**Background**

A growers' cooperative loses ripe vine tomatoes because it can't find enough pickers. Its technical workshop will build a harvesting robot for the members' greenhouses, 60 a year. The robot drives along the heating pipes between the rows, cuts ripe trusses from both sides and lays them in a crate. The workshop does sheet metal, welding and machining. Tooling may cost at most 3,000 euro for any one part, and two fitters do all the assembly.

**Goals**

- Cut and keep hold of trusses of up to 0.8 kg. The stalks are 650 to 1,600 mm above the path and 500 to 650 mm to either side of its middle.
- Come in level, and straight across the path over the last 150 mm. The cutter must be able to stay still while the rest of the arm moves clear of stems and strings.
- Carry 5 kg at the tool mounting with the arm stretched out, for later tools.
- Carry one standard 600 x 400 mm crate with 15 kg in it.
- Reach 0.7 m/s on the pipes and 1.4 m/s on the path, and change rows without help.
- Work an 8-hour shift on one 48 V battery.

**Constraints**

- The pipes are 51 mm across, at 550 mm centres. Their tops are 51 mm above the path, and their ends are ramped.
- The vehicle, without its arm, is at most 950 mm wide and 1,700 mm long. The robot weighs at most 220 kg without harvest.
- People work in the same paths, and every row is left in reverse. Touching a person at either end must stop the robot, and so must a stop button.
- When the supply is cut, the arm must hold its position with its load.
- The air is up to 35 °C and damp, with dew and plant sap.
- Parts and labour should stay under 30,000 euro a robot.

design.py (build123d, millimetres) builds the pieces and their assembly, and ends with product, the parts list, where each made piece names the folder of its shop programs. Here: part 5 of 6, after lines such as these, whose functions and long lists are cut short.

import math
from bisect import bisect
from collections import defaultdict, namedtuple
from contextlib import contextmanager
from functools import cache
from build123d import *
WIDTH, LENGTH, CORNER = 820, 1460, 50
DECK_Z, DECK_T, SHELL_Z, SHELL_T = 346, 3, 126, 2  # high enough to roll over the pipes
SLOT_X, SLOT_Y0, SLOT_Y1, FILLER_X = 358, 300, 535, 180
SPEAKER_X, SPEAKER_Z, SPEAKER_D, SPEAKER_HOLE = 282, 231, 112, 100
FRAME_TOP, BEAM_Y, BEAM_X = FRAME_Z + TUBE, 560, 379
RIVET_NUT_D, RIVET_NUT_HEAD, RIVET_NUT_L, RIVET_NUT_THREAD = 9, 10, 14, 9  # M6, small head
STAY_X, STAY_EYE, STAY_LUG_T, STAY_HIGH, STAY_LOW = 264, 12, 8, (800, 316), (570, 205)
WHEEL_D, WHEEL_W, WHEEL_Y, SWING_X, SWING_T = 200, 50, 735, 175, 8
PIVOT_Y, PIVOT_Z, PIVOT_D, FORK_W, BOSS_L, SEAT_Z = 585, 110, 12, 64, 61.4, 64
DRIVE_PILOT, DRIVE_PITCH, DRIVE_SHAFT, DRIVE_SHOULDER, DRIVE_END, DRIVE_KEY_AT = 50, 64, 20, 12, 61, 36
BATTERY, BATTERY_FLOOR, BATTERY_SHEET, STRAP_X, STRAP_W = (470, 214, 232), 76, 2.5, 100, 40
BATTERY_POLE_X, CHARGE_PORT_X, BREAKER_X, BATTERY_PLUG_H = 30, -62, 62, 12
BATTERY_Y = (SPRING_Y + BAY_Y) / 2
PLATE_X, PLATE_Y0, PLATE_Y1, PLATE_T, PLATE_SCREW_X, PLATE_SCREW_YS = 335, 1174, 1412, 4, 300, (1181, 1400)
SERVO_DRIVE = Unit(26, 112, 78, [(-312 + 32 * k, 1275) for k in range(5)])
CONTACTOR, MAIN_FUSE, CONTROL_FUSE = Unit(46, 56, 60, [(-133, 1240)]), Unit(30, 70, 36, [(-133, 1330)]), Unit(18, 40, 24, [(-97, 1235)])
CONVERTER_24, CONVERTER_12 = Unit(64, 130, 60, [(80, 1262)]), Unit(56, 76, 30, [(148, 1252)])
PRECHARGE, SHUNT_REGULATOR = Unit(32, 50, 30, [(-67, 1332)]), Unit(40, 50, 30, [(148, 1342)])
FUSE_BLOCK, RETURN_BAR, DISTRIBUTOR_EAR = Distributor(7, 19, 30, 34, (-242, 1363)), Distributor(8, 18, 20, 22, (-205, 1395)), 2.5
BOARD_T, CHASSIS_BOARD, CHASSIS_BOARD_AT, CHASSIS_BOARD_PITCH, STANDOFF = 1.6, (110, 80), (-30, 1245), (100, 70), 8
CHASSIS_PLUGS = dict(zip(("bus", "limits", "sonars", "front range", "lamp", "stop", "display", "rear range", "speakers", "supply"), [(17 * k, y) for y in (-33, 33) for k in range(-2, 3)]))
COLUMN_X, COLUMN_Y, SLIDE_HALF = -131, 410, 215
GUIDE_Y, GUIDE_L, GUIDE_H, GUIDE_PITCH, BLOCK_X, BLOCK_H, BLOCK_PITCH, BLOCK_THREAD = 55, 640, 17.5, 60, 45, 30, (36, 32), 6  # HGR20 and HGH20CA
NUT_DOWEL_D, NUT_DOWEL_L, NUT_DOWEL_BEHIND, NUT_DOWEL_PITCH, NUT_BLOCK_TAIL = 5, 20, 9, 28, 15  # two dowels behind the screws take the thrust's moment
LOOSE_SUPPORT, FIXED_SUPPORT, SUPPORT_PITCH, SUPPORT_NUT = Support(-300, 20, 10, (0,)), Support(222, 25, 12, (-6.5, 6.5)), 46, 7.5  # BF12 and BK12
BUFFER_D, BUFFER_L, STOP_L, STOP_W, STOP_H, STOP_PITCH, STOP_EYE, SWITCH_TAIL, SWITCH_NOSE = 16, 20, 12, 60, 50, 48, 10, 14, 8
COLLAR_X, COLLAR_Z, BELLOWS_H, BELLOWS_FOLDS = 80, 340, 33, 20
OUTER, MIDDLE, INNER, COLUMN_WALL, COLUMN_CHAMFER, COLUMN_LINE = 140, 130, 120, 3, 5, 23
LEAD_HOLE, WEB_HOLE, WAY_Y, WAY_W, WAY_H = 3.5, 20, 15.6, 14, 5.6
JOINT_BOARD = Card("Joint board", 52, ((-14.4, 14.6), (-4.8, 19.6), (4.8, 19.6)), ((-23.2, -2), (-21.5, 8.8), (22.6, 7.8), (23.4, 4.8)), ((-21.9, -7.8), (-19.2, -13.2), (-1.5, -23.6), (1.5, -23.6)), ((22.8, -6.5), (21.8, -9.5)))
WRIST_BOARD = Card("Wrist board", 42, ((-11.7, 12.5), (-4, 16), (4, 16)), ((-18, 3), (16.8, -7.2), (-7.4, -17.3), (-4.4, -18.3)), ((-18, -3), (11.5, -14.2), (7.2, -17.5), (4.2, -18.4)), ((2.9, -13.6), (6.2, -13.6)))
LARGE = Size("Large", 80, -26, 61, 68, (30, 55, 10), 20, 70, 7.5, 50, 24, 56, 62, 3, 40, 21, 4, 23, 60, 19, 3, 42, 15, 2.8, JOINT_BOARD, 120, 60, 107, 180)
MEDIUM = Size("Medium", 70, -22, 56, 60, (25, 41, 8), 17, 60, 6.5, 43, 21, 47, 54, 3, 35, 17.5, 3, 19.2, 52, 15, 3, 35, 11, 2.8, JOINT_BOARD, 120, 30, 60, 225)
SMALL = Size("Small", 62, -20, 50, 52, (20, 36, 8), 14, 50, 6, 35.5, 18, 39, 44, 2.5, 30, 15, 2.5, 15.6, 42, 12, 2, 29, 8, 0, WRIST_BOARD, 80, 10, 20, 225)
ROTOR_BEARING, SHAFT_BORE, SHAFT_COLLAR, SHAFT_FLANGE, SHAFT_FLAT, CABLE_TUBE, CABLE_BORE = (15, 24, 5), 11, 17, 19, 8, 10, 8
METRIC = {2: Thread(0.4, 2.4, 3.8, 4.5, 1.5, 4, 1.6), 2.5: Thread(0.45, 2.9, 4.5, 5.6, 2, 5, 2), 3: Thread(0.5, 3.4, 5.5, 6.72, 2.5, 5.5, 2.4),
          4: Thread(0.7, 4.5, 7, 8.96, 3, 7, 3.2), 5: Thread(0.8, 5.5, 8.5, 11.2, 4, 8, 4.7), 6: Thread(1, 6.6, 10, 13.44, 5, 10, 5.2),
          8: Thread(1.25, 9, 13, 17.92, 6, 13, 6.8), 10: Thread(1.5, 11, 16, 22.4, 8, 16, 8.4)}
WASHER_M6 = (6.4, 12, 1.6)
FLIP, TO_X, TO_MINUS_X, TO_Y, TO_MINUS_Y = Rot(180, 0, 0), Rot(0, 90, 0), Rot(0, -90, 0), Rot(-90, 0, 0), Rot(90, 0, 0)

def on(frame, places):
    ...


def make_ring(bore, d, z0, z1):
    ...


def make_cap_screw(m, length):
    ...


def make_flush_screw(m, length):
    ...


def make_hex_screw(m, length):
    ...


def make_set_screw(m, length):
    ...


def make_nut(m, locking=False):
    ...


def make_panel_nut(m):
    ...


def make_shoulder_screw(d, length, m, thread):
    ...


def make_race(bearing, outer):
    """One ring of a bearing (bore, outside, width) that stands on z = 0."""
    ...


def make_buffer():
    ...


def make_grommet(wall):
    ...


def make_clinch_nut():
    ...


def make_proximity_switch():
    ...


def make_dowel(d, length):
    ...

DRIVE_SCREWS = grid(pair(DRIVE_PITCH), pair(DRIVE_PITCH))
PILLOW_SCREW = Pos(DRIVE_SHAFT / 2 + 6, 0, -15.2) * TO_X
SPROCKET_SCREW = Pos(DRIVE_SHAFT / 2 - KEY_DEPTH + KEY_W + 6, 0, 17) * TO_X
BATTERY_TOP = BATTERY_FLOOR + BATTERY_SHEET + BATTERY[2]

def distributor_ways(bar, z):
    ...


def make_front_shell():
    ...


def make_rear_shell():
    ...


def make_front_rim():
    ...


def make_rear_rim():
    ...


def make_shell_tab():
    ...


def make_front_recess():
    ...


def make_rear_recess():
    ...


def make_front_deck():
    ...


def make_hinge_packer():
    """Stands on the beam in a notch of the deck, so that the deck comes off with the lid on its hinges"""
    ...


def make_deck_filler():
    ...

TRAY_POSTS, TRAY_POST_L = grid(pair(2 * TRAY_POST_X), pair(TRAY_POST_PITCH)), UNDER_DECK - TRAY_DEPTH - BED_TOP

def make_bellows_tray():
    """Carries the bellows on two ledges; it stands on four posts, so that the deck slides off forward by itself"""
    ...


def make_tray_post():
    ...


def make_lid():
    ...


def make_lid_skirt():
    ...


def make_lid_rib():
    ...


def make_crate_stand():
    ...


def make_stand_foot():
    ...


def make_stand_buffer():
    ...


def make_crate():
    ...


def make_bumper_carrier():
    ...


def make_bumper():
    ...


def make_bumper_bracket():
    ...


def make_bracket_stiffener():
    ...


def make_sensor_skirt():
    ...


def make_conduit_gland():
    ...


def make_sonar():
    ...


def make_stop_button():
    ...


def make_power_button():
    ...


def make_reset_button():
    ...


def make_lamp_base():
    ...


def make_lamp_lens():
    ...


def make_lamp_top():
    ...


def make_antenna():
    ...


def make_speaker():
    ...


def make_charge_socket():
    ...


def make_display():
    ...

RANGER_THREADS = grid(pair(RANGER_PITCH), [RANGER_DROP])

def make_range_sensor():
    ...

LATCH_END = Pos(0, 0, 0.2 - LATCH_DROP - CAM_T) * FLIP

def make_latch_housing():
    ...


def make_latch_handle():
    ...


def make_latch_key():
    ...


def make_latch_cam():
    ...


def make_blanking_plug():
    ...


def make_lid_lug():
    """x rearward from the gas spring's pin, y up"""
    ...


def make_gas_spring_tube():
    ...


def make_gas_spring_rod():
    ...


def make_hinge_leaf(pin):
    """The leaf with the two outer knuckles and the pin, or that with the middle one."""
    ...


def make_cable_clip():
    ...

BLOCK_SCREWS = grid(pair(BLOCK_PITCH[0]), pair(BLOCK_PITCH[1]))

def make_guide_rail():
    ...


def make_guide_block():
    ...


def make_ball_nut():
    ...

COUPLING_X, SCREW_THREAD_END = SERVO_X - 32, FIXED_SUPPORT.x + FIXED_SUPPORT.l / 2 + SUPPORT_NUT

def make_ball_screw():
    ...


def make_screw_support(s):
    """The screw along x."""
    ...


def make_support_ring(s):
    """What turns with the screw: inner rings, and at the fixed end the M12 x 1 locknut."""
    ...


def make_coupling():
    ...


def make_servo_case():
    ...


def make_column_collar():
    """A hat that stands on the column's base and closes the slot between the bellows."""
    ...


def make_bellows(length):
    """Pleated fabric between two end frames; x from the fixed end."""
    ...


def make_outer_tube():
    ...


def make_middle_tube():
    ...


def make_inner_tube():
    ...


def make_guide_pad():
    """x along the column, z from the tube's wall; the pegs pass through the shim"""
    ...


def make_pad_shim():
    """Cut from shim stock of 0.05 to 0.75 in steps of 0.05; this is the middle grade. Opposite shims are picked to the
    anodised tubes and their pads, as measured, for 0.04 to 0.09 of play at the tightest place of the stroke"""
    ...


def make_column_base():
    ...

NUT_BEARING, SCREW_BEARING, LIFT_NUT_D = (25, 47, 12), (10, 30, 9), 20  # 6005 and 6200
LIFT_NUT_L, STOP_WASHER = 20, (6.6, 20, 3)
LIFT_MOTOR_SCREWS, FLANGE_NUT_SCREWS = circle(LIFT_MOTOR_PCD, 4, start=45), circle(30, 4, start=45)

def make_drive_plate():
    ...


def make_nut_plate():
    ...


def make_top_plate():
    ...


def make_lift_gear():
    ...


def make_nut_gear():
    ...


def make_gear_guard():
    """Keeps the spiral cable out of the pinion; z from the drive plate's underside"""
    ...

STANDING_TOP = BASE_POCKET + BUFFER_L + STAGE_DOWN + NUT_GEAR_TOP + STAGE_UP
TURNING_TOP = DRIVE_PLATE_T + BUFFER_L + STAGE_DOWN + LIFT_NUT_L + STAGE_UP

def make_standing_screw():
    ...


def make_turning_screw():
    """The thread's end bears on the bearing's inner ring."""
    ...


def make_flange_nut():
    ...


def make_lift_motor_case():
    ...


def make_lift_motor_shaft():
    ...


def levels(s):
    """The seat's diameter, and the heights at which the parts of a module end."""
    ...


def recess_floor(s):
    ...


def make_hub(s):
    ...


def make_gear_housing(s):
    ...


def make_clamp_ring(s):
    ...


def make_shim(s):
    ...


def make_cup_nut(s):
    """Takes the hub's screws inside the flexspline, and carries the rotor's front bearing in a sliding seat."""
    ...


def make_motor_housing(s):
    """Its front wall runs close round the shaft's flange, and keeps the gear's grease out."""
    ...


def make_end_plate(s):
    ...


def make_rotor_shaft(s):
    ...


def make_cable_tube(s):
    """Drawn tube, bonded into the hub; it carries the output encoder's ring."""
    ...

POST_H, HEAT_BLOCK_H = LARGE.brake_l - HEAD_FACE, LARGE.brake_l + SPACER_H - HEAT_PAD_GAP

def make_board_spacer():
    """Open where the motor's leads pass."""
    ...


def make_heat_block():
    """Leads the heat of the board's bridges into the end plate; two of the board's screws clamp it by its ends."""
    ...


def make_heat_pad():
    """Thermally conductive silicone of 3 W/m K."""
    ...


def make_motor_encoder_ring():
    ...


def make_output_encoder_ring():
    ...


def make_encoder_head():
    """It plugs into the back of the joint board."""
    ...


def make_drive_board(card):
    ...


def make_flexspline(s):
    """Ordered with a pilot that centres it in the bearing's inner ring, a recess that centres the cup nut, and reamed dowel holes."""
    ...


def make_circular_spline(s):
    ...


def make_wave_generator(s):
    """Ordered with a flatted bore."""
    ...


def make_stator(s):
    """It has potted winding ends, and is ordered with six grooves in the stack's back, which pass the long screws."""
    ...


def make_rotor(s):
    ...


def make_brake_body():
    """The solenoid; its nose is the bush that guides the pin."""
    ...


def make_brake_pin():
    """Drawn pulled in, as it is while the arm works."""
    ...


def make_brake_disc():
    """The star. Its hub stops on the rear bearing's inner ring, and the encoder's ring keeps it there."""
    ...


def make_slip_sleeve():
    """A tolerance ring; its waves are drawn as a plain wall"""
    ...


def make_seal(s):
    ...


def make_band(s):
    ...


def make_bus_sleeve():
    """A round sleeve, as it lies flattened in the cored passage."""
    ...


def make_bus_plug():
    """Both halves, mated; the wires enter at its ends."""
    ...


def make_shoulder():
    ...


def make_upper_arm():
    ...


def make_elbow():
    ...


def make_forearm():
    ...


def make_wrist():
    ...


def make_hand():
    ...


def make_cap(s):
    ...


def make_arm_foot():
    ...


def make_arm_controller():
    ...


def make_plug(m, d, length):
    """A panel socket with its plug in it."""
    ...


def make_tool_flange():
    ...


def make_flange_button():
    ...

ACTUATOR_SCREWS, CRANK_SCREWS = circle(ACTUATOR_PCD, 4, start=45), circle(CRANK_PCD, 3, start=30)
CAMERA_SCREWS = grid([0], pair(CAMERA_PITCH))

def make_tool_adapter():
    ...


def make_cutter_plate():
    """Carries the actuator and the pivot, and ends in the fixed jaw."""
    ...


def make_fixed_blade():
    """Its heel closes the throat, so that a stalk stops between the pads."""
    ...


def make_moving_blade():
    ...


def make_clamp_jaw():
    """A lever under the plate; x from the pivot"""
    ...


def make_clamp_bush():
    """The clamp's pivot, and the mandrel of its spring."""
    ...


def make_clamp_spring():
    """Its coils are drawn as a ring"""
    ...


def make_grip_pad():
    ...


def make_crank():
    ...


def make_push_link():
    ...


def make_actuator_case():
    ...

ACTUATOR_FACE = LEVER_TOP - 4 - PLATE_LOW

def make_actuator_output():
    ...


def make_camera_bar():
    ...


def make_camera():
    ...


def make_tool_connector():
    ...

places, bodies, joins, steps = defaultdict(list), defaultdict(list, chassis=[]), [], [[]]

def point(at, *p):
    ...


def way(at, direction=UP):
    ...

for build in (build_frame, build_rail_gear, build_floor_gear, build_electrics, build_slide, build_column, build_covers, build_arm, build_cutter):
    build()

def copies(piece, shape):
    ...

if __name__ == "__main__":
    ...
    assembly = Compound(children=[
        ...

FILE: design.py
        *copies("Guide rail", make_guide_rail()),  # Guide rail
        *copies("Guide block", make_guide_block()),  # Guide block
        *copies("Ball screw", make_ball_screw()),  # Ball screw
        *copies("Ball nut", make_ball_nut()),  # Ball nut
        *copies("Loose support", make_screw_support(LOOSE_SUPPORT)),  # Loose support
        *copies("Loose support ring", make_support_ring(LOOSE_SUPPORT)),  # Loose support ring
        *copies("Fixed support", make_screw_support(FIXED_SUPPORT)),  # Fixed support
        *copies("Fixed support ring", make_support_ring(FIXED_SUPPORT)),  # Fixed support ring
        *copies("Coupling", make_coupling()),  # Coupling
        *copies("Servo case", make_servo_case()),  # Servo case
        *copies("Servo shaft", make_ring(0, 14, -30, 11.9)),  # Servo shaft
        *copies("Buffer", make_buffer()),  # Buffer
        *copies("Proximity switch", make_proximity_switch()),  # Proximity switch
        *copies("Magnet", make_ring(0, 10, 0, 3)),  # Magnet
        *copies("Outer tube", make_outer_tube()),  # Outer tube
        *copies("Middle tube", make_middle_tube()),  # Middle tube
        *copies("Inner tube", make_inner_tube()),  # Inner tube
        *copies("Guide pad", make_guide_pad()),  # Guide pad
        *copies("Pad shim", make_pad_shim()),  # Pad shim
        *copies("Column base", make_column_base()),  # Column base
        *copies("Drive plate", make_drive_plate()),  # Drive plate
        *copies("Nut plate", make_nut_plate()),  # Nut plate
        *copies("Top plate", make_top_plate()),  # Top plate
        *copies("Column collar", make_column_collar()),  # Column collar
        *copies("Lift gear", make_lift_gear()),  # Lift gear
        *copies("Nut gear", make_nut_gear()),  # Nut gear
        *copies("Gear guard", make_gear_guard()),  # Gear guard
        *copies("Standing screw", make_standing_screw()),  # Standing screw
        *copies("Lift nut", make_flange_nut()),  # Lift nut
        *copies("Turning screw", make_turning_screw()),  # Turning screw
        *copies("Flange nut", make_flange_nut()),  # Flange nut
        *copies("Stop washer", make_ring(*STOP_WASHER[:2], 0, STOP_WASHER[2])),  # Stop washer
        *copies("Nut bearing outer ring", make_race(NUT_BEARING, True)),  # Nut bearing outer ring
        *copies("Nut bearing inner ring", make_race(NUT_BEARING, False)),  # Nut bearing inner ring
        *copies("Screw bearing outer ring", make_race(SCREW_BEARING, True)),  # Screw bearing outer ring
        *copies("Screw bearing inner ring", make_race(SCREW_BEARING, False)),  # Screw bearing inner ring
        *copies("Rotor bearing outer ring", make_race(ROTOR_BEARING, True)),  # Rotor bearing outer ring
        *copies("Rotor bearing inner ring", make_race(ROTOR_BEARING, False)),  # Rotor bearing inner ring
        *copies("Lift motor case", make_lift_motor_case()),  # Lift motor case
        *copies("Lift motor shaft", make_lift_motor_shaft()),  # Lift motor shaft
        *copies("Front shell", make_front_shell()),  # Front shell
        *copies("Rear shell", make_rear_shell()),  # Rear shell
        *copies("Front recess", make_front_recess()),  # Front recess
        *copies("Rear recess", make_rear_recess()),  # Rear recess
        *copies("Front rim", make_front_rim()),  # Front rim
        *copies("Rear rim", make_rear_rim()),  # Rear rim
        *copies("Shell tab", make_shell_tab()),  # Shell tab
        *copies("Bumper bracket", make_bumper_bracket()),  # Bumper bracket
        *copies("Bracket stiffener", make_bracket_stiffener()),  # Bracket stiffener
        *copies("Front deck", make_front_deck()),  # Front deck
        *copies("Deck filler", make_deck_filler()),  # Deck filler
        *copies("Bellows tray", make_bellows_tray()),  # Bellows tray
        *copies("Lid", make_lid()),  # Lid
        *copies("Lid skirt", make_lid_skirt()),  # Lid skirt
        *copies("Crate stand", make_crate_stand()),  # Crate stand
        *copies("Stand foot", make_stand_foot()),  # Stand foot
        *copies("Lid lug", make_lid_lug()),  # Lid lug
        *copies("Lid rib", make_lid_rib()),  # Lid rib
        *copies("Latch cam", make_latch_cam()),  # Latch cam
        *copies("Bumper carrier", make_bumper_carrier()),  # Bumper carrier
        *copies("Sensor skirt", make_sensor_skirt()),  # Sensor skirt
        *copies("Bumper", make_bumper()),  # Bumper
        *copies("Crate", make_crate()),  # Crate
        *copies("Left bellows", make_bellows(SLOT_X + COLUMN_X - COLLAR_X)),  # Left bellows
        *copies("Right bellows", make_bellows(SLOT_X - COLUMN_X - COLLAR_X)),  # Right bellows
        *copies("Tray post", make_tray_post()),  # Tray post
        *copies("Cable clip", make_cable_clip()),  # Cable clip
        *copies("Range sensor", make_range_sensor()),  # Range sensor
        *copies("Sonar", make_sonar()),  # Sonar
        *copies("Stop button", make_stop_button()),  # Stop button
        *copies("Power button", make_power_button()),  # Power button
        *copies("Reset button", make_reset_button()),  # Reset button
        *copies("Charge socket", make_charge_socket()),  # Charge socket
        *copies("Antenna", make_antenna()),  # Antenna
        *copies("Speaker", make_speaker()),  # Speaker
        *copies("Lamp base", make_lamp_base()),  # Lamp base
        *copies("Lamp lens", make_lamp_lens()),  # Lamp lens
        *copies("Lamp top", make_lamp_top()),  # Lamp top
        *copies("Display", make_display()),  # Display
        *copies("Latch housing", make_latch_housing()),  # Latch housing
        *copies("Latch handle", make_latch_handle()),  # Latch handle
        *copies("Latch key", make_latch_key()),  # Latch key
        *copies("Gas spring tube", make_gas_spring_tube()),  # Gas spring tube
        *copies("Gas spring rod", make_gas_spring_rod()),  # Gas spring rod
        *copies("Stay pin", make_shoulder_screw(8, STAY_EYE, 6, 11)),  # Stay pin
        *copies("Clinch nut", make_clinch_nut()),  # Clinch nut
        *copies("Blanking plug", make_blanking_plug()),  # Blanking plug
        *copies("Stand buffer", make_stand_buffer()),  # Stand buffer
        *copies("Hinge pin leaf", make_hinge_leaf(True)),  # Hinge pin leaf
        *copies("Hinge leaf", make_hinge_leaf(False)),  # Hinge leaf
        *copies("Hinge packer", make_hinge_packer()),  # Hinge packer
        *copies("Panel nut M12", make_panel_nut(12)),  # Panel nut M12
        *copies("Panel nut M18", make_panel_nut(18)),  # Panel nut M18
        *copies("Panel nut M22", make_panel_nut(22)),  # Panel nut M22
        *copies("Panel nut M100", make_panel_nut(100)),  # Panel nut M100
        *copies("Arm foot", make_arm_foot()),  # Arm foot
        *copies("Shoulder", make_shoulder()),  # Shoulder
        *copies("Upper arm", make_upper_arm()),  # Upper arm
        *copies("Elbow", make_elbow()),  # Elbow
        *copies("Forearm", make_forearm()),  # Forearm
        *copies("Wrist", make_wrist()),  # Wrist
        *copies("Hand", make_hand()),  # Hand
        *copies("Tool flange", make_tool_flange()),  # Tool flange
        *copies("Arm controller", make_arm_controller()),  # Arm controller
        *copies("Power plug", make_plug(12, 16, 46)),  # Power plug
        *copies("Signal plug", make_plug(12, 13, 22)),  # Signal plug
        *copies("Tool plug", make_plug(8, 9.6, 36)),  # Tool plug
        *copies("Blue button", make_flange_button()),  # Blue button
        *copies("Green button", make_flange_button()),  # Green button
        *copies("Large hub", make_hub(LARGE)),  # Large hub
        *copies("Large gear housing", make_gear_housing(LARGE)),  # Large gear housing
        *copies("Large clamp ring", make_clamp_ring(LARGE)),  # Large clamp ring
        *copies("Large shim", make_shim(LARGE)),  # Large shim
        *copies("Large cup nut", make_cup_nut(LARGE)),  # Large cup nut
        *copies("Large motor housing", make_motor_housing(LARGE)),  # Large motor housing
        *copies("Large end plate", make_end_plate(LARGE)),  # Large end plate
        *copies("Large rotor shaft", make_rotor_shaft(LARGE)),  # Large rotor shaft
        *copies("Large cable tube", make_cable_tube(LARGE)),  # Large cable tube
        *copies("Large cap", make_cap(LARGE)),  # Large cap
        *copies("Large output bearing outer ring", make_race(LARGE.bearing, True)),  # Large output bearing outer ring
        *copies("Large output bearing inner ring", make_race(LARGE.bearing, False)),  # Large output bearing inner ring
        *copies("Large circular spline", make_circular_spline(LARGE)),  # Large circular spline
        *copies("Large flexspline", make_flexspline(LARGE)),  # Large flexspline
        *copies("Large wave generator", make_wave_generator(LARGE)),  # Large wave generator
        *copies("Large stator", make_stator(LARGE)),  # Large stator
        *copies("Large rotor", make_rotor(LARGE)),  # Large rotor
        *copies("Large seal", make_seal(LARGE)),  # Large seal
        *copies("Large band", make_band(LARGE)),  # Large band
        *copies("Medium hub", make_hub(MEDIUM)),  # Medium hub
        *copies("Medium gear housing", make_gear_housing(MEDIUM)),  # Medium gear housing
        *copies("Medium clamp ring", make_clamp_ring(MEDIUM)),  # Medium clamp ring
        *copies("Medium shim", make_shim(MEDIUM)),  # Medium shim
        *copies("Medium cup nut", make_cup_nut(MEDIUM)),  # Medium cup nut
        *copies("Medium motor housing", make_motor_housing(MEDIUM)),  # Medium motor housing
        *copies("Medium end plate", make_end_plate(MEDIUM)),  # Medium end plate
        *copies("Medium rotor shaft", make_rotor_shaft(MEDIUM)),  # Medium rotor shaft
        *copies("Medium cable tube", make_cable_tube(MEDIUM)),  # Medium cable tube
        *copies("Medium cap", make_cap(MEDIUM)),  # Medium cap
        *copies("Medium output bearing outer ring", make_race(MEDIUM.bearing, True)),  # Medium output bearing outer ring
        *copies("Medium output bearing inner ring", make_race(MEDIUM.bearing, False)),  # Medium output bearing inner ring
        *copies("Medium circular spline", make_circular_spline(MEDIUM)),  # Medium circular spline
        *copies("Medium flexspline", make_flexspline(MEDIUM)),  # Medium flexspline
        *copies("Medium wave generator", make_wave_generator(MEDIUM)),  # Medium wave generator
        *copies("Medium stator", make_stator(MEDIUM)),  # Medium stator
        *copies("Medium rotor", make_rotor(MEDIUM)),  # Medium rotor
        *copies("Medium seal", make_seal(MEDIUM)),  # Medium seal
        *copies("Medium band", make_band(MEDIUM)),  # Medium band
        *copies("Small hub", make_hub(SMALL)),  # Small hub
        *copies("Small gear housing", make_gear_housing(SMALL)),  # Small gear housing
        *copies("Small clamp ring", make_clamp_ring(SMALL)),  # Small clamp ring
        *copies("Small shim", make_shim(SMALL)),  # Small shim
        *copies("Small cup nut", make_cup_nut(SMALL)),  # Small cup nut
        *copies("Small motor housing", make_motor_housing(SMALL)),  # Small motor housing
        *copies("Small end plate", make_end_plate(SMALL)),  # Small end plate
        *copies("Small rotor shaft", make_rotor_shaft(SMALL)),  # Small rotor shaft
        *copies("Small cable tube", make_cable_tube(SMALL)),  # Small cable tube
        *copies("Small cap", make_cap(SMALL)),  # Small cap
        *copies("Small output bearing outer ring", make_race(SMALL.bearing, True)),  # Small output bearing outer ring
        *copies("Small output bearing inner ring", make_race(SMALL.bearing, False)),  # Small output bearing inner ring
        *copies("Small circular spline", make_circular_spline(SMALL)),  # Small circular spline
        *copies("Small flexspline", make_flexspline(SMALL)),  # Small flexspline
        *copies("Small wave generator", make_wave_generator(SMALL)),  # Small wave generator
        *copies("Small stator", make_stator(SMALL)),  # Small stator
        *copies("Small rotor", make_rotor(SMALL)),  # Small rotor
        *copies("Small seal", make_seal(SMALL)),  # Small seal
        *copies("Small band", make_band(SMALL)),  # Small band
        *copies("Brake body", make_brake_body()),  # Brake body
        *copies("Brake disc", make_brake_disc()),  # Brake disc
        *copies("Brake pin", make_brake_pin()),  # Brake pin
        *copies("Slip sleeve", make_slip_sleeve()),  # Slip sleeve
        *copies("Heat block", make_heat_block()),  # Heat block
        *copies("Heat pad", make_heat_pad()),  # Heat pad
        *copies("Board post", make_ring(2.2, 4, -POST_H, 0)),  # Board post
        *copies("Motor encoder ring", make_motor_encoder_ring()),  # Motor encoder ring
        *copies("Output encoder ring", make_output_encoder_ring()),  # Output encoder ring
        *copies("Encoder head", make_encoder_head()),  # Encoder head
        *copies("Lead sleeve", make_ring(2.5, LEAD_HOLE + 0.1, 0, recess_floor(SMALL) - levels(SMALL).plate)),  # Lead sleeve
        *copies("Short lead sleeve", make_ring(2.5, LEAD_HOLE + 0.1, 0, recess_floor(LARGE) - levels(LARGE).plate)),  # Short lead sleeve
        *copies("Block sleeve", make_ring(2.5, LEAD_HOLE + 0.1, -HEAT_BLOCK_H, 0)),  # Block sleeve
        *copies("Bus sleeve", make_bus_sleeve()),  # Bus sleeve
        *copies("Bus plug", make_bus_plug()),  # Bus plug
        *copies("Board spacer", make_board_spacer()),  # Board spacer
        *copies("Joint board", make_drive_board(JOINT_BOARD)),  # Joint board
        *copies("Wrist board", make_drive_board(WRIST_BOARD)),  # Wrist board
        *copies("Tool adapter", make_tool_adapter()),  # Tool adapter
        *copies("Cutter plate", make_cutter_plate()),  # Cutter plate
        *copies("Clamp jaw", make_clamp_jaw()),  # Clamp jaw
        *copies("Clamp bush", make_clamp_bush()),  # Clamp bush
        *copies("Clamp spring", make_clamp_spring()),  # Clamp spring
        *copies("Camera bar", make_camera_bar()),  # Camera bar
        *copies("Crank", make_crank()),  # Crank
        *copies("Push link", make_push_link()),  # Push link
        *copies("Fixed blade", make_fixed_blade()),  # Fixed blade
        *copies("Moving blade", make_moving_blade()),  # Moving blade
        *copies("Grip pad", make_grip_pad()),  # Grip pad
        *copies("Actuator case", make_actuator_case()),  # Actuator case
        *copies("Actuator output", make_actuator_output()),  # Actuator output
        *copies("Jaw pivot", make_shoulder_screw(6, 30, 5, 10)),  # Jaw pivot
        *copies("Wave washer", make_ring(6.4, 12, 0, 0.5)),  # Wave washer
        *copies("Jaw pin", make_shoulder_screw(4, 3.2, 3, 7)),  # Jaw pin
        *copies("Locknut M3", make_nut(3, True)),  # Locknut M3
        *copies("Crank pin", make_shoulder_screw(4, 3.2, 3, 3)),  # Crank pin
        *copies("Camera", make_camera()),  # Camera
        *copies("Tool connector", make_tool_connector()),  # Tool connector
        *copies("Conduit gland", make_conduit_gland()),  # Conduit gland
        *copies("Column grommet", make_grommet(COLUMN_WALL)),  # Column grommet
        *copies("Collar grommet", make_grommet(SHELL_T)),  # Collar grommet
        *copies("Spring guide", make_hex_screw(10, 140)),  # Spring guide
        *copies("Nut M10", make_nut(10)),  # Nut M10
        *copies("Locknut M10", make_nut(10, True)),  # Locknut M10
        *copies("Locknut M5", make_nut(5, True)),  # Locknut M5
        *copies("Locknut M4", make_nut(4, True)),  # Locknut M4
        *copies("Washer M5", make_ring(5.3, 10, 0, 1)),  # Washer M5
        *copies("Washer M6", make_ring(*WASHER_M6[:2], 0, WASHER_M6[2])),  # Washer M6
        *copies("Dowel 2.5x10", make_dowel(2.5, 10)),  # Dowel 2.5x10
        *copies("Dowel 3x10", make_dowel(3, 10)),  # Dowel 3x10
        *copies("Dowel 4x10", make_dowel(4, 10)),  # Dowel 4x10
        *copies("Dowel 4x24", make_dowel(4, 24)),  # Dowel 4x24
        *copies("Dowel 5x20", make_dowel(NUT_DOWEL_D, NUT_DOWEL_L)),  # Dowel 5x20
        *copies("Cap screw M2x5", make_cap_screw(2, 5)),  # Cap screw M2x5
        *copies("Cap screw M2x12", make_cap_screw(2, 12)),  # Cap screw M2x12
        *copies("Cap screw M2x14", make_cap_screw(2, 14)),  # Cap screw M2x14
        *copies("Cap screw M2.5x10", make_cap_screw(2.5, 10)),  # Cap screw M2.5x10
        *copies("Cap screw M2.5x25", make_cap_screw(2.5, 25)),  # Cap screw M2.5x25
        *copies("Cap screw M2.5x30", make_cap_screw(2.5, 30)),  # Cap screw M2.5x30
        *copies("Cap screw M3x6", make_cap_screw(3, 6)),  # Cap screw M3x6
        *copies("Cap screw M3x8", make_cap_screw(3, 8)),  # Cap screw M3x8
        *copies("Cap screw M3x10", make_cap_screw(3, 10)),  # Cap screw M3x10
        *copies("Cap screw M3x12", make_cap_screw(3, 12)),  # Cap screw M3x12
        *copies("Cap screw M3x25", make_cap_screw(3, 25)),  # Cap screw M3x25
        *copies("Cap screw M3x35", make_cap_screw(3, 35)),  # Cap screw M3x35
        *copies("Cap screw M3x40", make_cap_screw(3, 40)),  # Cap screw M3x40
        *copies("Cap screw M4x6", make_cap_screw(4, 6)),  # Cap screw M4x6
        *copies("Cap screw M4x10", make_cap_screw(4, 10)),  # Cap screw M4x10
        *copies("Cap screw M4x12", make_cap_screw(4, 12)),  # Cap screw M4x12
        *copies("Cap screw M4x16", make_cap_screw(4, 16)),  # Cap screw M4x16
        *copies("Cap screw M4x20", make_cap_screw(4, 20)),  # Cap screw M4x20
        *copies("Cap screw M4x25", make_cap_screw(4, 25)),  # Cap screw M4x25
        *copies("Cap screw M5x8", make_cap_screw(5, 8)),  # Cap screw M5x8
        *copies("Cap screw M5x12", make_cap_screw(5, 12)),  # Cap screw M5x12
        *copies("Cap screw M5x16", make_cap_screw(5, 16)),  # Cap screw M5x16
        *copies("Cap screw M5x20", make_cap_screw(5, 20)),  # Cap screw M5x20
        *copies("Cap screw M5x30", make_cap_screw(5, 30)),  # Cap screw M5x30
        *copies("Cap screw M5x60", make_cap_screw(5, 60)),  # Cap screw M5x60
        *copies("Cap screw M6x10", make_cap_screw(6, 10)),  # Cap screw M6x10
        *copies("Cap screw M6x16", make_cap_screw(6, 16)),  # Cap screw M6x16
        *copies("Cap screw M6x20", make_cap_screw(6, 20)),  # Cap screw M6x20
        *copies("Cap screw M6x40", make_cap_screw(6, 40)),  # Cap screw M6x40
        *copies("Cap screw M10x90", make_cap_screw(10, 90)),  # Cap screw M10x90
        *copies("Flush screw M2.5x8", make_flush_screw(2.5, 8)),  # Flush screw M2.5x8
        *copies("Flush screw M3x6", make_flush_screw(3, 6)),  # Flush screw M3x6
        *copies("Flush screw M3x8", make_flush_screw(3, 8)),  # Flush screw M3x8
        *copies("Flush screw M3x10", make_flush_screw(3, 10)),  # Flush screw M3x10
        *copies("Flush screw M3x12", make_flush_screw(3, 12)),  # Flush screw M3x12
        *copies("Flush screw M3x16", make_flush_screw(3, 16)),  # Flush screw M3x16
        *copies("Flush screw M4x10", make_flush_screw(4, 10)),  # Flush screw M4x10
        *copies("Flush screw M4x16", make_flush_screw(4, 16)),  # Flush screw M4x16
        *copies("Flush screw M5x20", make_flush_screw(5, 20)),  # Flush screw M5x20
        *copies("Flush screw M6x25", make_flush_screw(6, 25)),  # Flush screw M6x25
        *copies("Set screw M4x6", make_set_screw(4, 6)),  # Set screw M4x6
        *copies("Set screw M5x6", make_set_screw(5, 6)),  # Set screw M5x6
        *copies("Set screw M6x6", make_set_screw(6, 6)),  # Set screw M6x6
    ])

    STEEL, STRONG_STEEL, SHEET, ACETAL = "mild steel S235", "structural steel S355", "steel DC01", "acetal (POM)"
    ALU, ALU_HARD, ALU_SHEET, PROFILE = "aluminium 6061-T6", "aluminium 7075-T6", "aluminium 5052-H32", "aluminium 6063-T6"
    WHITE, GREY, BLACK, PALE, SILVER = "white paint", "grey paint", "black paint", "#d4d4d0 paint", "aluminium"
    ZINC, BRIGHT, BLACKENED, PLASTIC, RUBBER = "zinc steel", "steel", "blackened steel", "black plastic", "black rubber"

    def made(folder, material, finish):
        return {"folder": folder, "material": material, "finish": finish}

    def bought(name, finish, grams, threads=None, **words):
        return {"bought": name, "finish": finish, "grams": grams, **({"threads": threads} if threads else {}), **words}

    def female(ats, m, depth, pitch=None):
        return [{"male": False, "d": m, "pitch": pitch or METRIC[m].pitch, "from": point(at), "to": point(at, 0, 0, -depth)} for at in ats]

    def male(m, z, length, pitch=None):
        return [{"male": True, "d": m, "pitch": pitch or METRIC[m].pitch, "from": [0, 0, z], "to": [0, 0, z - length]}]

    pieces = {
        "Side rail": made("side_rail", STEEL, GREY),
        "Nose member": made("nose_member", STEEL, GREY),
        "Bed member": made("bed_member", STEEL, GREY),
        "Spring member": made("spring_member", STEEL, GREY),
        "Bay member": made("bay_member", STEEL, GREY),
        "Castor member": made("castor_member", STEEL, GREY),
        "Tail member": made("tail_member", STEEL, GREY),
        "Post": made("post", STEEL, GREY),
        "Deck beam": made("deck_beam", STEEL, GREY),
        "Castor pad": made("castor_pad", STEEL, GREY),
        "Frame sleeve": made("frame_sleeve", STEEL, GREY),
        "Pivot lug": made("pivot_lug", STRONG_STEEL, GREY),
        "Frame lug": made("frame_lug", STRONG_STEEL, GREY),
        "Swing arm": made("swing_arm", STRONG_STEEL, GREY),
        "Pivot boss": made("pivot_boss", STRONG_STEEL, GREY),
        "Spring seat": made("spring_seat", STRONG_STEEL, GREY),
        "Rivet nut": bought("blind rivet nut M6, small head, for a 9 hole", ZINC, 3.5, female([Pos(0, 0, RIVET_NUT_THREAD - RIVET_NUT_L)], 6, RIVET_NUT_THREAD)),
        "Castor plate": bought("swivel castor 100 mm, polyurethane, 120 kg", ZINC, 160),
        "Castor fork": bought("swivel castor 100 mm, polyurethane, 120 kg", ZINC, 320),
        "Castor wheel": bought("swivel castor 100 mm, polyurethane, 120 kg", "dark grey plastic", 300),
        "Gearmotor case": bought("right-angle planetary servo gearmotor 48 V 400 W, 20:1, with brake and encoder", BLACK, 4600, female(DRIVE_SCREWS, 6, 12)),
        "Gearmotor shaft": bought("right-angle planetary servo gearmotor 48 V 400 W, 20:1, with brake and encoder", BRIGHT, 200, female([Pos(0, 0, DRIVE_END)], 6, 16)),
        "Rail gearmotor case": bought("planetary servo gearmotor 48 V 400 W, 20:1, with brake and encoder", BLACK, 3500, female(DRIVE_SCREWS, 6, 12)),
        "Rail gearmotor shaft": bought("planetary servo gearmotor 48 V 400 W, 20:1, with brake and encoder", BRIGHT, 200, female([Pos(0, 0, DRIVE_END)], 6, 16)),
        "Drive wheel": bought("drive wheel 200 x 50, polyurethane on cast iron, bore 20 with keyway", "dark grey plastic", 4200),
        "Wheel washer": bought("shaft end washer 6.6 x 30 x 3", ZINC, 15),
        "Key": bought("parallel key DIN 6885 A 6x6x25", BRIGHT, 7),
        "Pivot bush": bought("flanged plain bush 12 x 14 x 17, polymer", "grey plastic", 2),
        "Pivot screw": bought("shoulder screw ISO 7379 12x80 M10", BLACKENED, 96, male(10, -FORK_W - 2 * SWING_T, 16)),
        "Wheel spring": made("wheel_spring", "spring steel", ZINC),
        "Axle": made("axle", "steel C45", ZINC),
        "Rail roller": made("rail_roller", ALU, SILVER),
        "Roller tyre": made("roller_tyre", "TPU", "dark grey plastic"),
        "Axle spacer": made("axle_spacer", ALU, SILVER),
        "Sprocket spacer": made("sprocket_spacer", ALU, SILVER),
        "Chain guard": made("chain_guard", "PA12", PLASTIC),
        "Chain hood": made("chain_hood", "PA12", PLASTIC),
        "Pillow block": bought("pillow block bearing UCP204", "dark green paint", 520),
        "Pillow ring": bought("pillow block bearing UCP204", BRIGHT, 140, female([PILLOW_SCREW], 5, 5.5)),
        "Pillow packer": made("pillow_packer", ALU, SILVER),
        "Sprocket": bought("sprocket 10B-1, 10 teeth, bore 20 with keyway", BLACKENED, 220, female([SPROCKET_SCREW * Pos(0, 0, -1)], 6, 4.7)),
        "Chain": bought("roller chain 10B-1, 30 links", BLACKENED, 410),
        "Rail drive mount": made("rail_drive_mount", STRONG_STEEL, GREY),
        "Battery tray": made("battery_tray", SHEET, ZINC),
        "Battery strap": made("battery_strap", SHEET, ZINC),
        "Battery": bought("lithium iron phosphate battery 48 V 80 Ah with protection board, thermistor, 63 A breaker, shrouded plug and switched 30 A charge port", "#27508f plastic", 34000),
        "Battery pad": bought("self-adhesive foam strip 40 x 5, EPDM", RUBBER, 6, material="foam"),
        "Electrics plate": made("electrics_plate", ALU_SHEET, SILVER),
        "Chassis board": made("chassis_board", "FR4", "green plastic"),
        "Standoff": {"bought": "STANDOFF M3x8"},
        "Servo drive": bought("servo drive 48 V 15 A, 45 A peak, CANopen, with safe torque off and brake output", BLACK, 320),
        "Contactor": bought("DC contactor 100 A, coil 12 V, with mirror contact and terminal caps", BLACK, 380),
        "Main fuse": bought("covered fuse holder with fuse 40 A 80 V", BLACK, 110),
        "Control fuse": bought("covered fuse holder with fuse 5 A 80 V", BLACK, 25),
        "Fuse block": bought("covered fuse block 100 A 80 V, feed stud and six ways, with five fuses 15 A and one 20 A", BLACK, 190),
        "Return bar": bought("covered negative bus bar 150 A, eight M5 studs", BLACK, 160),
        "Safety relay": bought("two-channel safety relay 12 V, manual restart, with feedback loop", "yellow plastic", 190),
        "Precharge module": bought("precharge controller 12 V with resistor 4.7 ohm 50 W, voltage sensing, 1 s time-out and two ready contacts", BLACK, 90),
        "Router": bought("wireless router 12 V 5 W", BLACK, 230),
        "Converter 24 V": bought("DC converter 48 V to 24 V 30 A, fused, with enable input", SILVER, 850),
        "Shunt regulator": bought("shunt regulator 26 V with brake resistor, 50 W, 400 W peak", SILVER, 110),
        "Converter 12 V": bought("DC converter 48 V to 12 V 10 A, fused", SILVER, 280),
        "Computer": bought("fanless vision computer 12 V 60 W", BLACK, 1700),
        "Slide bed": made("slide_bed", ALU, SILVER),
        "Carriage": made("carriage", ALU, SILVER),
        "Nut block": made("nut_block", ALU, SILVER),
        "Servo plate": made("servo_plate", ALU, SILVER),
        "Stop block": made("stop_block", ALU, SILVER),
        "Track arm": made("track_arm", ALU_SHEET, SILVER),
        "Track end": bought("energy chain 36 x 16, radius 38, 370 long, with end brackets", PLASTIC, 8),
        "Guide rail": bought("profile rail HGR20 x 640", BRIGHT, 1410),

        "Guide block": bought("runner block HGH20CA", BRIGHT, 300, female(on(Pos(0, 0, BLOCK_H), BLOCK_SCREWS), 5, BLOCK_THREAD)),
        "Ball screw": bought("ball screw 1605 with flange nut", BRIGHT, 820, male(12, SCREW_THREAD_END, 12, 1)),
        "Ball nut": bought("ball screw 1605 with flange nut", BRIGHT, 190),
        "Loose support": bought("screw support bearing unit BF12", BLACKENED, 290),
        "Loose support ring": bought("screw support bearing unit BF12", BRIGHT, 30),
        "Fixed support": bought("screw support bearing unit BK12", BLACKENED, 370),
        "Fixed support ring": bought("screw support bearing unit BK12", BRIGHT, 30, female([Pos(0, 0, FIXED_SUPPORT.l / 2 + SUPPORT_NUT)], 12, SUPPORT_NUT, 1)),
        "Coupling": bought("clamp coupling 28 x 30, bores 10 and 14", SILVER, 45),
        "Servo case": bought("servo motor 48 V 200 W with encoder", BLACK, 900),
        "Servo shaft": bought("servo motor 48 V 200 W with encoder", BRIGHT, 50),
        "Buffer": bought("rubber buffer 16 x 20 with M6 stud", RUBBER, 9, male(6, 0, 8)),
        "Proximity switch": bought("magnetic proximity switch M8x1, 12 V", BRIGHT, 10, male(8, 0, SWITCH_TAIL, 1)),
        "Magnet": {"bought": "MAGNET 10x3"},
        "Outer tube": made("outer_tube", PROFILE, SILVER),
        "Middle tube": made("middle_tube", PROFILE, SILVER),
        "Inner tube": made("inner_tube", PROFILE, SILVER),
        "Guide pad": made("guide_pad", ACETAL, PLASTIC),
        "Pad shim": made("pad_shim", "stainless steel 304", "stainless steel"),
        "Column base": made("column_base", ALU, SILVER),
        "Drive plate": made("drive_plate", ALU, SILVER),
        "Nut plate": made("nut_plate", ALU, SILVER),
        "Top plate": made("top_plate", ALU, PALE),
        "Column collar": made("column_collar", ALU_SHEET, WHITE),
        "Lift gear": made("lift_gear", "steel C45", BLACKENED),
        "Nut gear": made("nut_gear", "steel C45", BLACKENED),
        "Gear guard": made("gear_guard", "PA12", PLASTIC),
        "Standing screw": bought("lead screw Tr14x3 right-hand with flange nut, ends machined to order", BRIGHT, 180, male(10, 0, 15) + female([Pos(0, 0, STANDING_TOP)], 6, 16)),
        "Lift nut": bought("lead screw Tr14x3 right-hand with flange nut, ends machined to order", "bronze", 70),
        "Turning screw": bought("lead screw Tr14x3 left-hand with flange nut, ends machined to order", BRIGHT, 195, female([Pos(0, 0, TURNING_TOP)], 6, 16)),
        "Flange nut": bought("lead screw Tr14x3 left-hand with flange nut, ends machined to order", "bronze", 70),
        "Stop washer": bought("shaft end washer 6.6 x 20 x 3", ZINC, 7),
        "Nut bearing outer ring": {"bought": "BEARING 6005"},
        "Nut bearing inner ring": {"bought": "BEARING 6005"},
        "Screw bearing outer ring": {"bought": "BEARING 6200"},
        "Screw bearing inner ring": {"bought": "BEARING 6200"},
        "Rotor bearing outer ring": {"bought": "BEARING 6802"},
        "Rotor bearing inner ring": {"bought": "BEARING 6802"},
        "Lift motor case": bought("planetary servo gearmotor 48 V 150 W, 8:1, with brake and encoder", BLACK, 1210, female(on(FLIP, LIFT_MOTOR_SCREWS), 4, 9)),
        "Lift motor shaft": bought("planetary servo gearmotor 48 V 150 W, 8:1, with brake and encoder", BRIGHT, 30),
        "Front shell": made("front_shell", SHEET, WHITE),
        "Rear shell": made("rear_shell", SHEET, WHITE),
        "Front recess": made("front_recess", SHEET, WHITE),
        "Rear recess": made("rear_recess", SHEET, WHITE),
        "Front rim": made("front_rim", STEEL, WHITE),
        "Rear rim": made("rear_rim", STEEL, WHITE),
        "Shell tab": made("shell_tab", STEEL, WHITE),
        "Bumper bracket": made("bumper_bracket", STEEL, WHITE),
        "Bracket stiffener": made("bracket_stiffener", STEEL, WHITE),
        "Front deck": made("front_deck", ALU_SHEET, WHITE),
        "Deck filler": made("deck_filler", ALU_SHEET, WHITE),
        "Bellows tray": made("bellows_tray", ALU_SHEET, WHITE),
        "Lid": made("lid", ALU_SHEET, WHITE),
        "Lid skirt": made("lid_skirt", ALU_SHEET, WHITE),
        "Crate stand": made("crate_stand", ALU_SHEET, WHITE),
        "Stand foot": made("stand_foot", ALU_SHEET, WHITE),
        "Lid lug": made("lid_lug", ALU_SHEET, WHITE),
        "Lid rib": made("lid_rib", PROFILE, WHITE),
        "Latch cam": made("latch_cam", STEEL, ZINC),
        "Bumper carrier": made("bumper_carrier", STRONG_STEEL, WHITE),
        "Sensor skirt": made("sensor_skirt", SHEET, "black paint"),
        "Bumper": bought("safety switch strip, EPDM D-profile 40, 1000 long", RUBBER, 620, material="rubber EPDM"),
        "Crate": bought("slotted stacking crate 600 x 400 x 118", "#1fa02c plastic", 1300, material="PP"),
        "Left bellows": bought("flat bellows cover 231 x 33, 20 folds, coated fabric", RUBBER, 160, material="fabric"),
        "Right bellows": bought("flat bellows cover 231 x 33, 20 folds, coated fabric, drawn out", RUBBER, 160, material="fabric"),
        "Tray post": bought("hexagon spacer M6 x 125, male and female", ZINC, 82, male(6, 0, 10) + female([Pos(0, 0, TRAY_POST_L)], 6, 12)),
        "Cable clip": bought("adhesive cable clip 6 mm", PLASTIC, 1),
        "Range sensor": bought("time-of-flight range sensor 12 V", PLASTIC, 22, female(RANGER_THREADS, 3, 8)),
        "Sonar": bought("ultrasonic sensor M18, 12 V", BRIGHT, 40, male(18, 0, 34, 1)),
        "Stop button": bought("emergency stop button 22 mm, two break contacts", "#c81e1e plastic", 60, male(22, 0, 20, 1)),
        "Power button": bought("lit power button 22 mm, 48 V 5 A", "chrome", 35, male(22, 0, 20, 1)),
        "Reset button": bought("push button 22 mm, one make contact", PLASTIC, 25, male(22, 0, 20, 1)),
        "Charge socket": bought("flanged charging socket 58 V 30 A with cap", PLASTIC, 50),
        "Antenna": bought("screw-mount whip antenna 2.4 GHz", PLASTIC, 40, male(12, 0, 12, 1)),
        "Speaker": bought("panel loudspeaker 100 mm, 8 ohm 5 W, with grille", "#8b8a88 paint", 260, male(SPEAKER_HOLE, 0, 20, 1)),
        "Lamp base": bought("signal lamp 50 mm, 12 V 2 W", PLASTIC, 50, male(22, 0, 16, 1)),
        "Lamp lens": bought("signal lamp 50 mm, 12 V 2 W", "#3fe07a plastic", 40),
        "Lamp top": bought("signal lamp 50 mm, 12 V 2 W", PLASTIC, 40),
        "Display": bought("snap-in battery display 48 V", PLASTIC, 70, material="ABS"),
        "Latch housing": bought("flush quarter-turn latch with lock", "chrome", 100, male(22, 0, 12, 1)),
        "Latch handle": bought("flush quarter-turn latch with lock", "chrome", 90, female([LATCH_END], 5, 10)),
        "Latch key": bought("flush quarter-turn latch with lock", "chrome", 7),
        "Gas spring tube": bought("gas spring 8/18, 340 long, stroke 100, 250 N", BLACK, 150),
        "Gas spring rod": bought("gas spring 8/18, 340 long, stroke 100, 250 N", "chrome", 65),
        "Stay pin": bought("shoulder screw ISO 7379 8x12 M6", BLACKENED, 12, male(6, -STAY_EYE, 11)),
        "Clinch nut": {"bought": "CLINCH M3"},
        "Stand buffer": bought("self-adhesive rubber strip 10 x 6, 50 long", RUBBER, 3.5, material="rubber EPDM"),
        "Blanking plug": bought("blanking plug for a 9 hole", RUBBER, 0.5, material="rubber EPDM"),
        "Hinge pin leaf": bought("stainless butt hinge 34 x 46", "stainless steel", 18),
        "Hinge leaf": bought("stainless butt hinge 34 x 46", "stainless steel", 15),
        "Hinge packer": made("hinge_packer", ALU_SHEET, WHITE),
        "Panel nut M12": bought("panel nut M12x1", PLASTIC, 1, female([Pos(0, 0, 4)], 12, 4, 1)),
        "Panel nut M18": bought("panel nut M18x1", PLASTIC, 2, female([Pos(0, 0, 4)], 18, 4, 1)),
        "Panel nut M22": bought("panel nut M22x1", PLASTIC, 2, female([Pos(0, 0, 4)], 22, 4, 1)),
        "Panel nut M100": bought("panel nut M100x1", PLASTIC, 9, female([Pos(0, 0, 4)], 100, 4, 1)),
        "Arm foot": made("arm_foot", ALU, WHITE),
        "Shoulder": made("shoulder", "aluminium A356", WHITE),
        "Upper arm": made("upper_arm", "aluminium A356", WHITE),
        "Elbow": made("elbow", "aluminium A356", WHITE),
        "Forearm": made("forearm", "aluminium A356", WHITE),
        "Wrist": made("wrist", "aluminium A356", WHITE),
        "Hand": made("hand", "aluminium A356", WHITE),
        "Tool flange": made("tool_flange", ALU, SILVER),
        "Arm controller": bought("arm controller module 24 V 10 W, fused, with Ethernet, CAN and a tool outlet limited to 2 A", "green plastic", 110),
        "Power plug": bought("circular connector M12, L-coded, 24 V 32 A on two pairs of pins, socket and plug", "chrome", 35, male(12, 0, 5, 1)),
        "Signal plug": bought("circular connector M12, 8 poles, socket and plug", PLASTIC, 18, male(12, 0, 5, 1)),
        "Tool plug": bought("circular connector M8, 6 poles, socket and plug", "chrome", 12, male(8, 0, 5, 1)),
        "Blue button": bought("teach button M8, blue", "#2f5fe0 plastic", 2, male(8, 0, 8, 1)),
        "Green button": bought("teach button M8, green", "#20b878 plastic", 2, male(8, 0, 8, 1)),
        "Large hub": made("large_hub", ALU_HARD, WHITE),
        "Large gear housing": made("large_gear_housing", ALU_HARD, WHITE),
        "Large clamp ring": made("large_clamp_ring", ALU, SILVER),
        "Large shim": bought("shim ring 50 x 55.9, picked from 0.2 to 0.45 thick", BRIGHT, 1),
        "Large cup nut": made("large_cup_nut", ALU_HARD, SILVER),
        "Large motor housing": made("large_motor_housing", ALU, SILVER),
        "Large end plate": made("large_end_plate", ALU, SILVER),
        "Large rotor shaft": made("large_rotor_shaft", "stainless steel 303", BRIGHT),
        "Large cable tube": made("large_cable_tube", ALU, SILVER),
        "Large cap": made("large_cap", "resin", PLASTIC),
        "Large output bearing outer ring": bought("crossed roller bearing RB3010", BRIGHT, 88),
        "Large output bearing inner ring": bought("crossed roller bearing RB3010", BRIGHT, 32),
        "Large circular spline": bought("strain wave gear set size 20, high-torque cup type, 70 x 29, 120:1", BRIGHT, 110),
        "Large flexspline": bought("strain wave gear set size 20, high-torque cup type, 70 x 29, 120:1", BRIGHT, 45),
        "Large wave generator": bought("strain wave gear set size 20, high-torque cup type, 70 x 29, 120:1", BRIGHT, 95),
        "Large stator": bought("frameless motor 60 x 19, 24 V 0.67 N m 12 A, peak 1.34 N m 24 A", "copper", 160),
        "Large rotor": bought("frameless motor 60 x 19, 24 V 0.67 N m 12 A, peak 1.34 N m 24 A", BLACKENED, 82),
        "Large seal": bought("axial lip seal 71 mm, NBR", RUBBER, 1, material="rubber NBR"),
        "Large band": bought("silicone band 80 x 7", RUBBER, 2, material="silicone"),
        "Medium hub": made("medium_hub", ALU_HARD, WHITE),
        "Medium gear housing": made("medium_gear_housing", ALU_HARD, WHITE),
        "Medium clamp ring": made("medium_clamp_ring", ALU, SILVER),
        "Medium shim": bought("shim ring 36 x 46.9, picked from 0.2 to 0.45 thick", BRIGHT, 1),
        "Medium cup nut": made("medium_cup_nut", ALU_HARD, SILVER),
        "Medium motor housing": made("medium_motor_housing", ALU, SILVER),
        "Medium end plate": made("medium_end_plate", ALU, SILVER),
        "Medium rotor shaft": made("medium_rotor_shaft", "stainless steel 303", BRIGHT),
        "Medium cable tube": made("medium_cable_tube", ALU, SILVER),
        "Medium cap": made("medium_cap", "resin", PLASTIC),
        "Medium output bearing outer ring": bought("crossed roller bearing RB2508", BRIGHT, 30),
        "Medium output bearing inner ring": bought("crossed roller bearing RB2508", BRIGHT, 20),
        "Medium circular spline": bought("strain wave gear set size 17, high-torque cup type, 60 x 26, 120:1", BRIGHT, 66),
        "Medium flexspline": bought("strain wave gear set size 17, high-torque cup type, 60 x 26, 120:1", BRIGHT, 30),
        "Medium wave generator": bought("strain wave gear set size 17, high-torque cup type, 60 x 26, 120:1", BRIGHT, 52),
        "Medium stator": bought("frameless motor 52 x 15, 24 V 0.34 N m 8 A, peak 0.68 N m 16 A", "copper", 106),
        "Medium rotor": bought("frameless motor 52 x 15, 24 V 0.34 N m 8 A, peak 0.68 N m 16 A", BLACKENED, 42),
        "Medium seal": bought("axial lip seal 61 mm, NBR", RUBBER, 1, material="rubber NBR"),
        "Medium band": bought("silicone band 70 x 7", RUBBER, 2, material="silicone"),
        "Small hub": made("small_hub", ALU_HARD, WHITE),
        "Small gear housing": made("small_gear_housing", ALU_HARD, WHITE),
        "Small clamp ring": made("small_clamp_ring", ALU, SILVER),
        "Small shim": bought("shim ring 31 x 38.9, picked from 0.2 to 0.45 thick", BRIGHT, 1),
        "Small cup nut": made("small_cup_nut", ALU_HARD, SILVER),
        "Small motor housing": made("small_motor_housing", ALU, SILVER),
        "Small end plate": made("small_end_plate", ALU, SILVER),
        "Small rotor shaft": made("small_rotor_shaft", "stainless steel 303", BRIGHT),
        "Small cable tube": made("small_cable_tube", ALU, SILVER),
        "Small cap": made("small_cap", "resin", PLASTIC),
        "Small output bearing outer ring": bought("crossed roller bearing RB2008", BRIGHT, 24),
        "Small output bearing inner ring": bought("crossed roller bearing RB2008", BRIGHT, 16),
        "Small circular spline": bought("strain wave gear set size 14, high-torque cup type, 50 x 23, 80:1", BRIGHT, 43),
        "Small flexspline": bought("strain wave gear set size 14, high-torque cup type, 50 x 23, 80:1", BRIGHT, 18),
        "Small wave generator": bought("strain wave gear set size 14, high-torque cup type, 50 x 23, 80:1", BRIGHT, 29),
        "Small stator": bought("frameless motor 42 x 12, 24 V 0.17 N m 4 A, peak 0.34 N m 8 A", "copper", 53),
        "Small rotor": bought("frameless motor 42 x 12, 24 V 0.17 N m 4 A, peak 0.34 N m 8 A", BLACKENED, 22),
        "Small seal": bought("axial lip seal 53 mm, NBR", RUBBER, 1, material="rubber NBR"),
        "Small band": bought("silicone band 62 x 7", RUBBER, 2, material="silicone"),
        "Brake body": bought("locking solenoid 24 V, 4 W to pull and 0.4 W to hold, sprung hardened pin 3 mm, stroke 2.5", ZINC, 8),
        "Brake pin": bought("locking solenoid 24 V, 4 W to pull and 0.4 W to hold, sprung hardened pin 3 mm, stroke 2.5", BRIGHT, 1.4),
        "Brake disc": made("brake_disc", "alloy steel 42CrMo4", BLACKENED),
        "Slip sleeve": bought("tolerance ring 15 x 16 x 4, torque limiting, slips at 0.58 N m", BRIGHT, 0.3),
        "Heat block": made("heat_block", ALU, SILVER),
        "Heat pad": made("heat_pad", "silicone", "grey rubber"),
        "Board post": bought("spacer sleeve 2.2 x 4 x 7, brass", "brass", 0.5),
        "Motor encoder ring": bought("dual absolute inductive encoder 30 across, hollow, 3.3 V, SPI", SILVER, 3),
        "Output encoder ring": bought("dual absolute inductive encoder 30 across, hollow, 3.3 V, SPI", SILVER, 1),
        "Encoder head": bought("dual absolute inductive encoder 30 across, hollow, 3.3 V, SPI", "green plastic", 3),
        "Lead sleeve": bought("silicone sleeve 2.5 x 3.6", RUBBER, 0.1, material="silicone"),
        "Short lead sleeve": bought("silicone sleeve 2.5 x 3.6, cut to 3.3", RUBBER, 0.1, material="silicone"),
        "Block sleeve": bought("silicone sleeve 2.5 x 3.6, cut to 9", RUBBER, 0.1, material="silicone"),
        "Bus sleeve": bought("silicone sleeve 10 x 11.2", RUBBER, 0.3, material="silicone"),
        "Bus plug": bought("keyed in-line plug and socket, 2 poles 30 A and 2 signal poles", "yellow plastic", 4),
        "Board spacer": made("board_spacer", "PA12", "white plastic"),
        "Joint board": made("joint_board", "FR4", "green plastic"),
        "Wrist board": made("wrist_board", "FR4", "green plastic"),
        "Tool adapter": made("tool_adapter", ALU, SILVER),
        "Cutter plate": made("cutter_plate", ALU, SILVER),
        "Clamp jaw": made("clamp_jaw", ALU, SILVER),
        "Clamp bush": made("clamp_bush", "brass C360", "brass"),
        "Clamp spring": made("clamp_spring", "spring steel", BLACKENED),
        "Camera bar": made("camera_bar", ALU, SILVER),
        "Crank": made("crank", "stainless steel 304", "stainless steel"),
        "Push link": made("push_link", "stainless steel 304", "stainless steel"),
        "Fixed blade": made("fixed_blade", "stainless steel 420", "stainless steel"),
        "Moving blade": made("moving_blade", "stainless steel 420", "stainless steel"),
        "Grip pad": made("grip_pad", "silicone", "#59636b plastic"),
        "Actuator case": bought("geared servo actuator 24 V 3 N m, CAN", BLACK, 290, female(ACTUATOR_SCREWS, 3, 7)),
        "Actuator output": bought("geared servo actuator 24 V 3 N m, CAN", BRIGHT, 30, female(on(Pos(0, 0, ACTUATOR_FACE), CRANK_SCREWS), 3, 7)),
        "Jaw pivot": bought("shoulder screw ISO 7379 6x30 M5", BLACKENED, 11, male(5, -30, 10)),
        "Wave washer": {"bought": "DIN137 M6"},
        "Jaw pin": bought("shoulder screw 4x3 M3x7", BLACKENED, 1, male(3, -3.2, 7)),
        "Locknut M3": {"bought": "ISO10511 M3"},
        "Crank pin": bought("shoulder screw 4x3 M3", BLACKENED, 1, male(3, -3.2, 3)),
        "Camera": bought("stereo depth camera 42 x 42 x 23, USB 5 V", PALE, 60, female(CAMERA_SCREWS, 3, 5)),
        "Tool connector": bought("lever connector, 4 poles", "#e8742a plastic", 6),
        "Conduit gland": bought("conduit gland M22 for 14 mm spiral wrap", PLASTIC, 7, male(22, 0, 9, 1)),
        "Column grommet": bought("grommet 12 x 7, groove 3", RUBBER, 1, material="rubber EPDM"),
        "Collar grommet": bought("grommet 12 x 7, groove 2", RUBBER, 1, material="rubber EPDM"),
        "Spring guide": {"bought": "ISO4017 M10x140"},
        "Nut M10": {"bought": "ISO4032 M10"},
        "Locknut M10": {"bought": "ISO7040 M10"},
        "Locknut M5": {"bought": "ISO7040 M5"},
        "Locknut M4": {"bought": "ISO10511 M4"},
        "Washer M5": {"bought": "ISO7089 M5"},
        "Washer M6": {"bought": "ISO7089 M6"},
    }
    standards = {"Cap": "ISO4762", "Flush": "ISO10642", "Set": "ISO4026", "Dowel": "ISO2338"}
    pieces.update({name: {"bought": f"{standards[name.split()[0]]} {name.split()[-1]}"} for name in places if name not in pieces})

    # The battery gives 48 V through its own breaker and plug and the 40 A main fuse. The charging socket goes to its charge port, which is dead until a charger answers
    # - 48 V, 100 A contactor, then the fuse block: five servo drives (15 A, 45 A peak) for the two wheels, the rail axle, the slide and the lift, each on a pair of wires and a 15 A fuse of its own,
    #   and each with one cable for motor, brake and encoder. Every return has its own stud on the return bar. CAN runs from the computer by the chassis board through all five drives.
    # - The precharge controller fills the 5 mF behind the contactor through 4.7 ohm. Once less than 3 V stand across the contactor, after about 0.1 s, its ready contacts pass the safety relay's
    #   two channels on to the contactor's coil and the 24 V converter's enable; the contactor closes on 75 A at most. If that takes over 1 s, it gives up.
    # - 24 V, 30 A converter on the block's 20 A fuse: through the energy chain and the conduit to the arm's foot, then on 2.5 mm2 with CAN from board to board, with a plug before each joint.
    #   Each board has a fuse (20 A, at the wrist 7 A), drives its motor and brake, reads its encoder and lowers the current if its thermistor passes 90 C. The controller holds the sum to 30 A
    #   (shoulder and elbow at rated torque and speed take 21 A, the shoulder's peak 22 A). The shunt regulator burns what the arm gives back, from 26 V.
    #   The flange's socket hangs on a 2 A fuse of the last board, which also reads the two teach buttons; the wrapped lead feeds the cutter's actuator from the controller's 2 A outlet.
    # - 12 V, 10 A converter behind the 5 A control fuse and the power button: computer (camera by USB), router, safety relay and chassis board (lamp, speakers, display, range sensors, sonars, limit switches).
    # - Both stop buttons and both bumpers open the safety relay. One channel drops the contactor, whose mirror contact it watches; the other takes away the drives' safe torque off signal
    #   and the 24 V converter's enable. The brakes set; the reset button closes it again. The range sensors at both ends slow the vehicle to 0.25 m/s, from which it stops within a bumper's travel.
    #   The slide lies level and has no brake. J5 to J7 have none either: without supply their boards short the windings, and the loaded wrist sinks at about 10 degrees a second.
    # A lead that is not red, blue or a return is a cable of several cores. The ties that hold the leads to the frame are left undrawn
    cables, RED = [], "red rubber"

    def along(body, frame, *points):
        return [(body, point(frame, *p[:3]), *([way(frame, p[3])] if len(p) > 3 else [])) for p in points]

    def cable(d, stations, finish=RUBBER):
        """A free run through stations (body, point) or (body, point, direction)."""
        at = [Vector(s[1]) for s in stations]
        legs = [(b - a).normalized() for a, b in zip(at, at[1:])]
        ahead = [Vector(s[2]) if len(s) > 2 else a + b for s, a, b in zip(stations, legs[:1] + legs, legs + legs[-1:])]
        cables.append({"d": d, "finish": finish, "through": [[s[0], list(s[1]), [round(v, 4) for v in t.normalized()]] for s, t in zip(stations, ahead)]})

    def laid(d, corners, body="chassis", frame=Location()):
        """Stations of straight runs between corners, which are rounded to 3.3 diameters."""
        at = [Vector(point(frame, *p)) for p in corners]
        legs = [(b - a).normalized() for a, b in zip(at, at[1:])]
        marks = [(at[0], legs[0])]
        for p, a, b in zip(at[1:], legs, legs[1:]):
            reach = 3.3 * d * math.tan(math.radians(a.get_angle(b)) / 2)
            marks += [(p - a * reach, a), (p + b * reach, b)]
        marks.append((at[-1], legs[-1]))
        return [(body, [round(v, 2) for v in p], tuple(t)) for k, (p, t) in enumerate(marks) if not k or (p - marks[k - 1][0]).dot(t) > 0.5]

    def jumper(d, a, z, *more, finish=RUBBER):
        """Up from a terminal to the height z, on through corners (x, y) or (x, y, z), and down to the last point unless a corner leads into it."""
        *via, b = more
        drop = [] if via and len(via[-1]) == 3 else [(*b[:2], z)]
        cable(d, laid(d, [a, (*a[:2], z), *[(*p, z)[:3] for p in via], *drop, b]), finish)

    def terminal(unit, dx=0, k=0):
        x, y = unit.places[k]
        return x + dx, y + unit.l / 2 - 10, FRAME_TOP + PLATE_T + unit.h + 8

    def signal(unit, dx, k=0, dy=0):
        x, y, z = terminal(unit, dx, k)
        return x, y - unit.l + 20 + dy, z

    def outlet(bar, k):
        return point(Pos(*bar.at) * distributor_ways(bar, FRAME_TOP + PLATE_T + bar.h + 8)[k])

    def stud(unit, s):
        x, y = unit.places[0]
        return x, y + s * unit.l / 4, FRAME_TOP + PLATE_T + unit.h + 8

    def plug(name):
        return point(Pos(*CHASSIS_BOARD_AT), *CHASSIS_PLUGS[name], FRAME_TOP + STANDOFF + BOARD_T)

    def behind(x, z, depth):
        """A point behind the rear wall, and the corner from which a lead runs into it."""
        return (x, LENGTH - depth - 26, z), (x, LENGTH - depth, z)

    # Power
    pole_y, pole_z, lane = BATTERY_Y + BATTERY[1] / 2 - 17, BATTERY_TOP + BATTERY_PLUG_H / 2, WIDTH / 2 - 16
    jumper(7, stud(MAIN_FUSE, 1), pole_z, (-BATTERY_POLE_X, pole_y + 50, pole_z), (-BATTERY_POLE_X, pole_y, pole_z), finish=RED)
    jumper(7, outlet(RETURN_BAR, 5), pole_z - 8, (BATTERY_POLE_X, pole_y + 90), (BATTERY_POLE_X, pole_y + 30, pole_z), (BATTERY_POLE_X, pole_y, pole_z))
    jumper(7, stud(MAIN_FUSE, -1), 271, stud(CONTACTOR, 1), finish=RED)
    jumper(7, stud(CONTACTOR, -1), 272, (-161, 1262), (-161, 1330), outlet(FUSE_BLOCK, 6), finish=RED)
    for dx, z, to in ((-9, 290, stud(CONTACTOR, 1)), (-2, 294, stud(CONTACTOR, -1))):
        jumper(3, signal(PRECHARGE, dx), z, to, finish=RED)
    for k in range(5):
        jumper(4.5, outlet(FUSE_BLOCK, k), 277, terminal(SERVO_DRIVE, 1, k), finish=RED)
        jumper(4.5, outlet(RETURN_BAR, k), 284, terminal(SERVO_DRIVE, 7, k))
    jumper(5, outlet(FUSE_BLOCK, 5), 240, (-180, 1380), (20, 1380), (30, 1345, 266), (*terminal(CONVERTER_24, -22)[:2], 266), terminal(CONVERTER_24, -22), finish=RED)
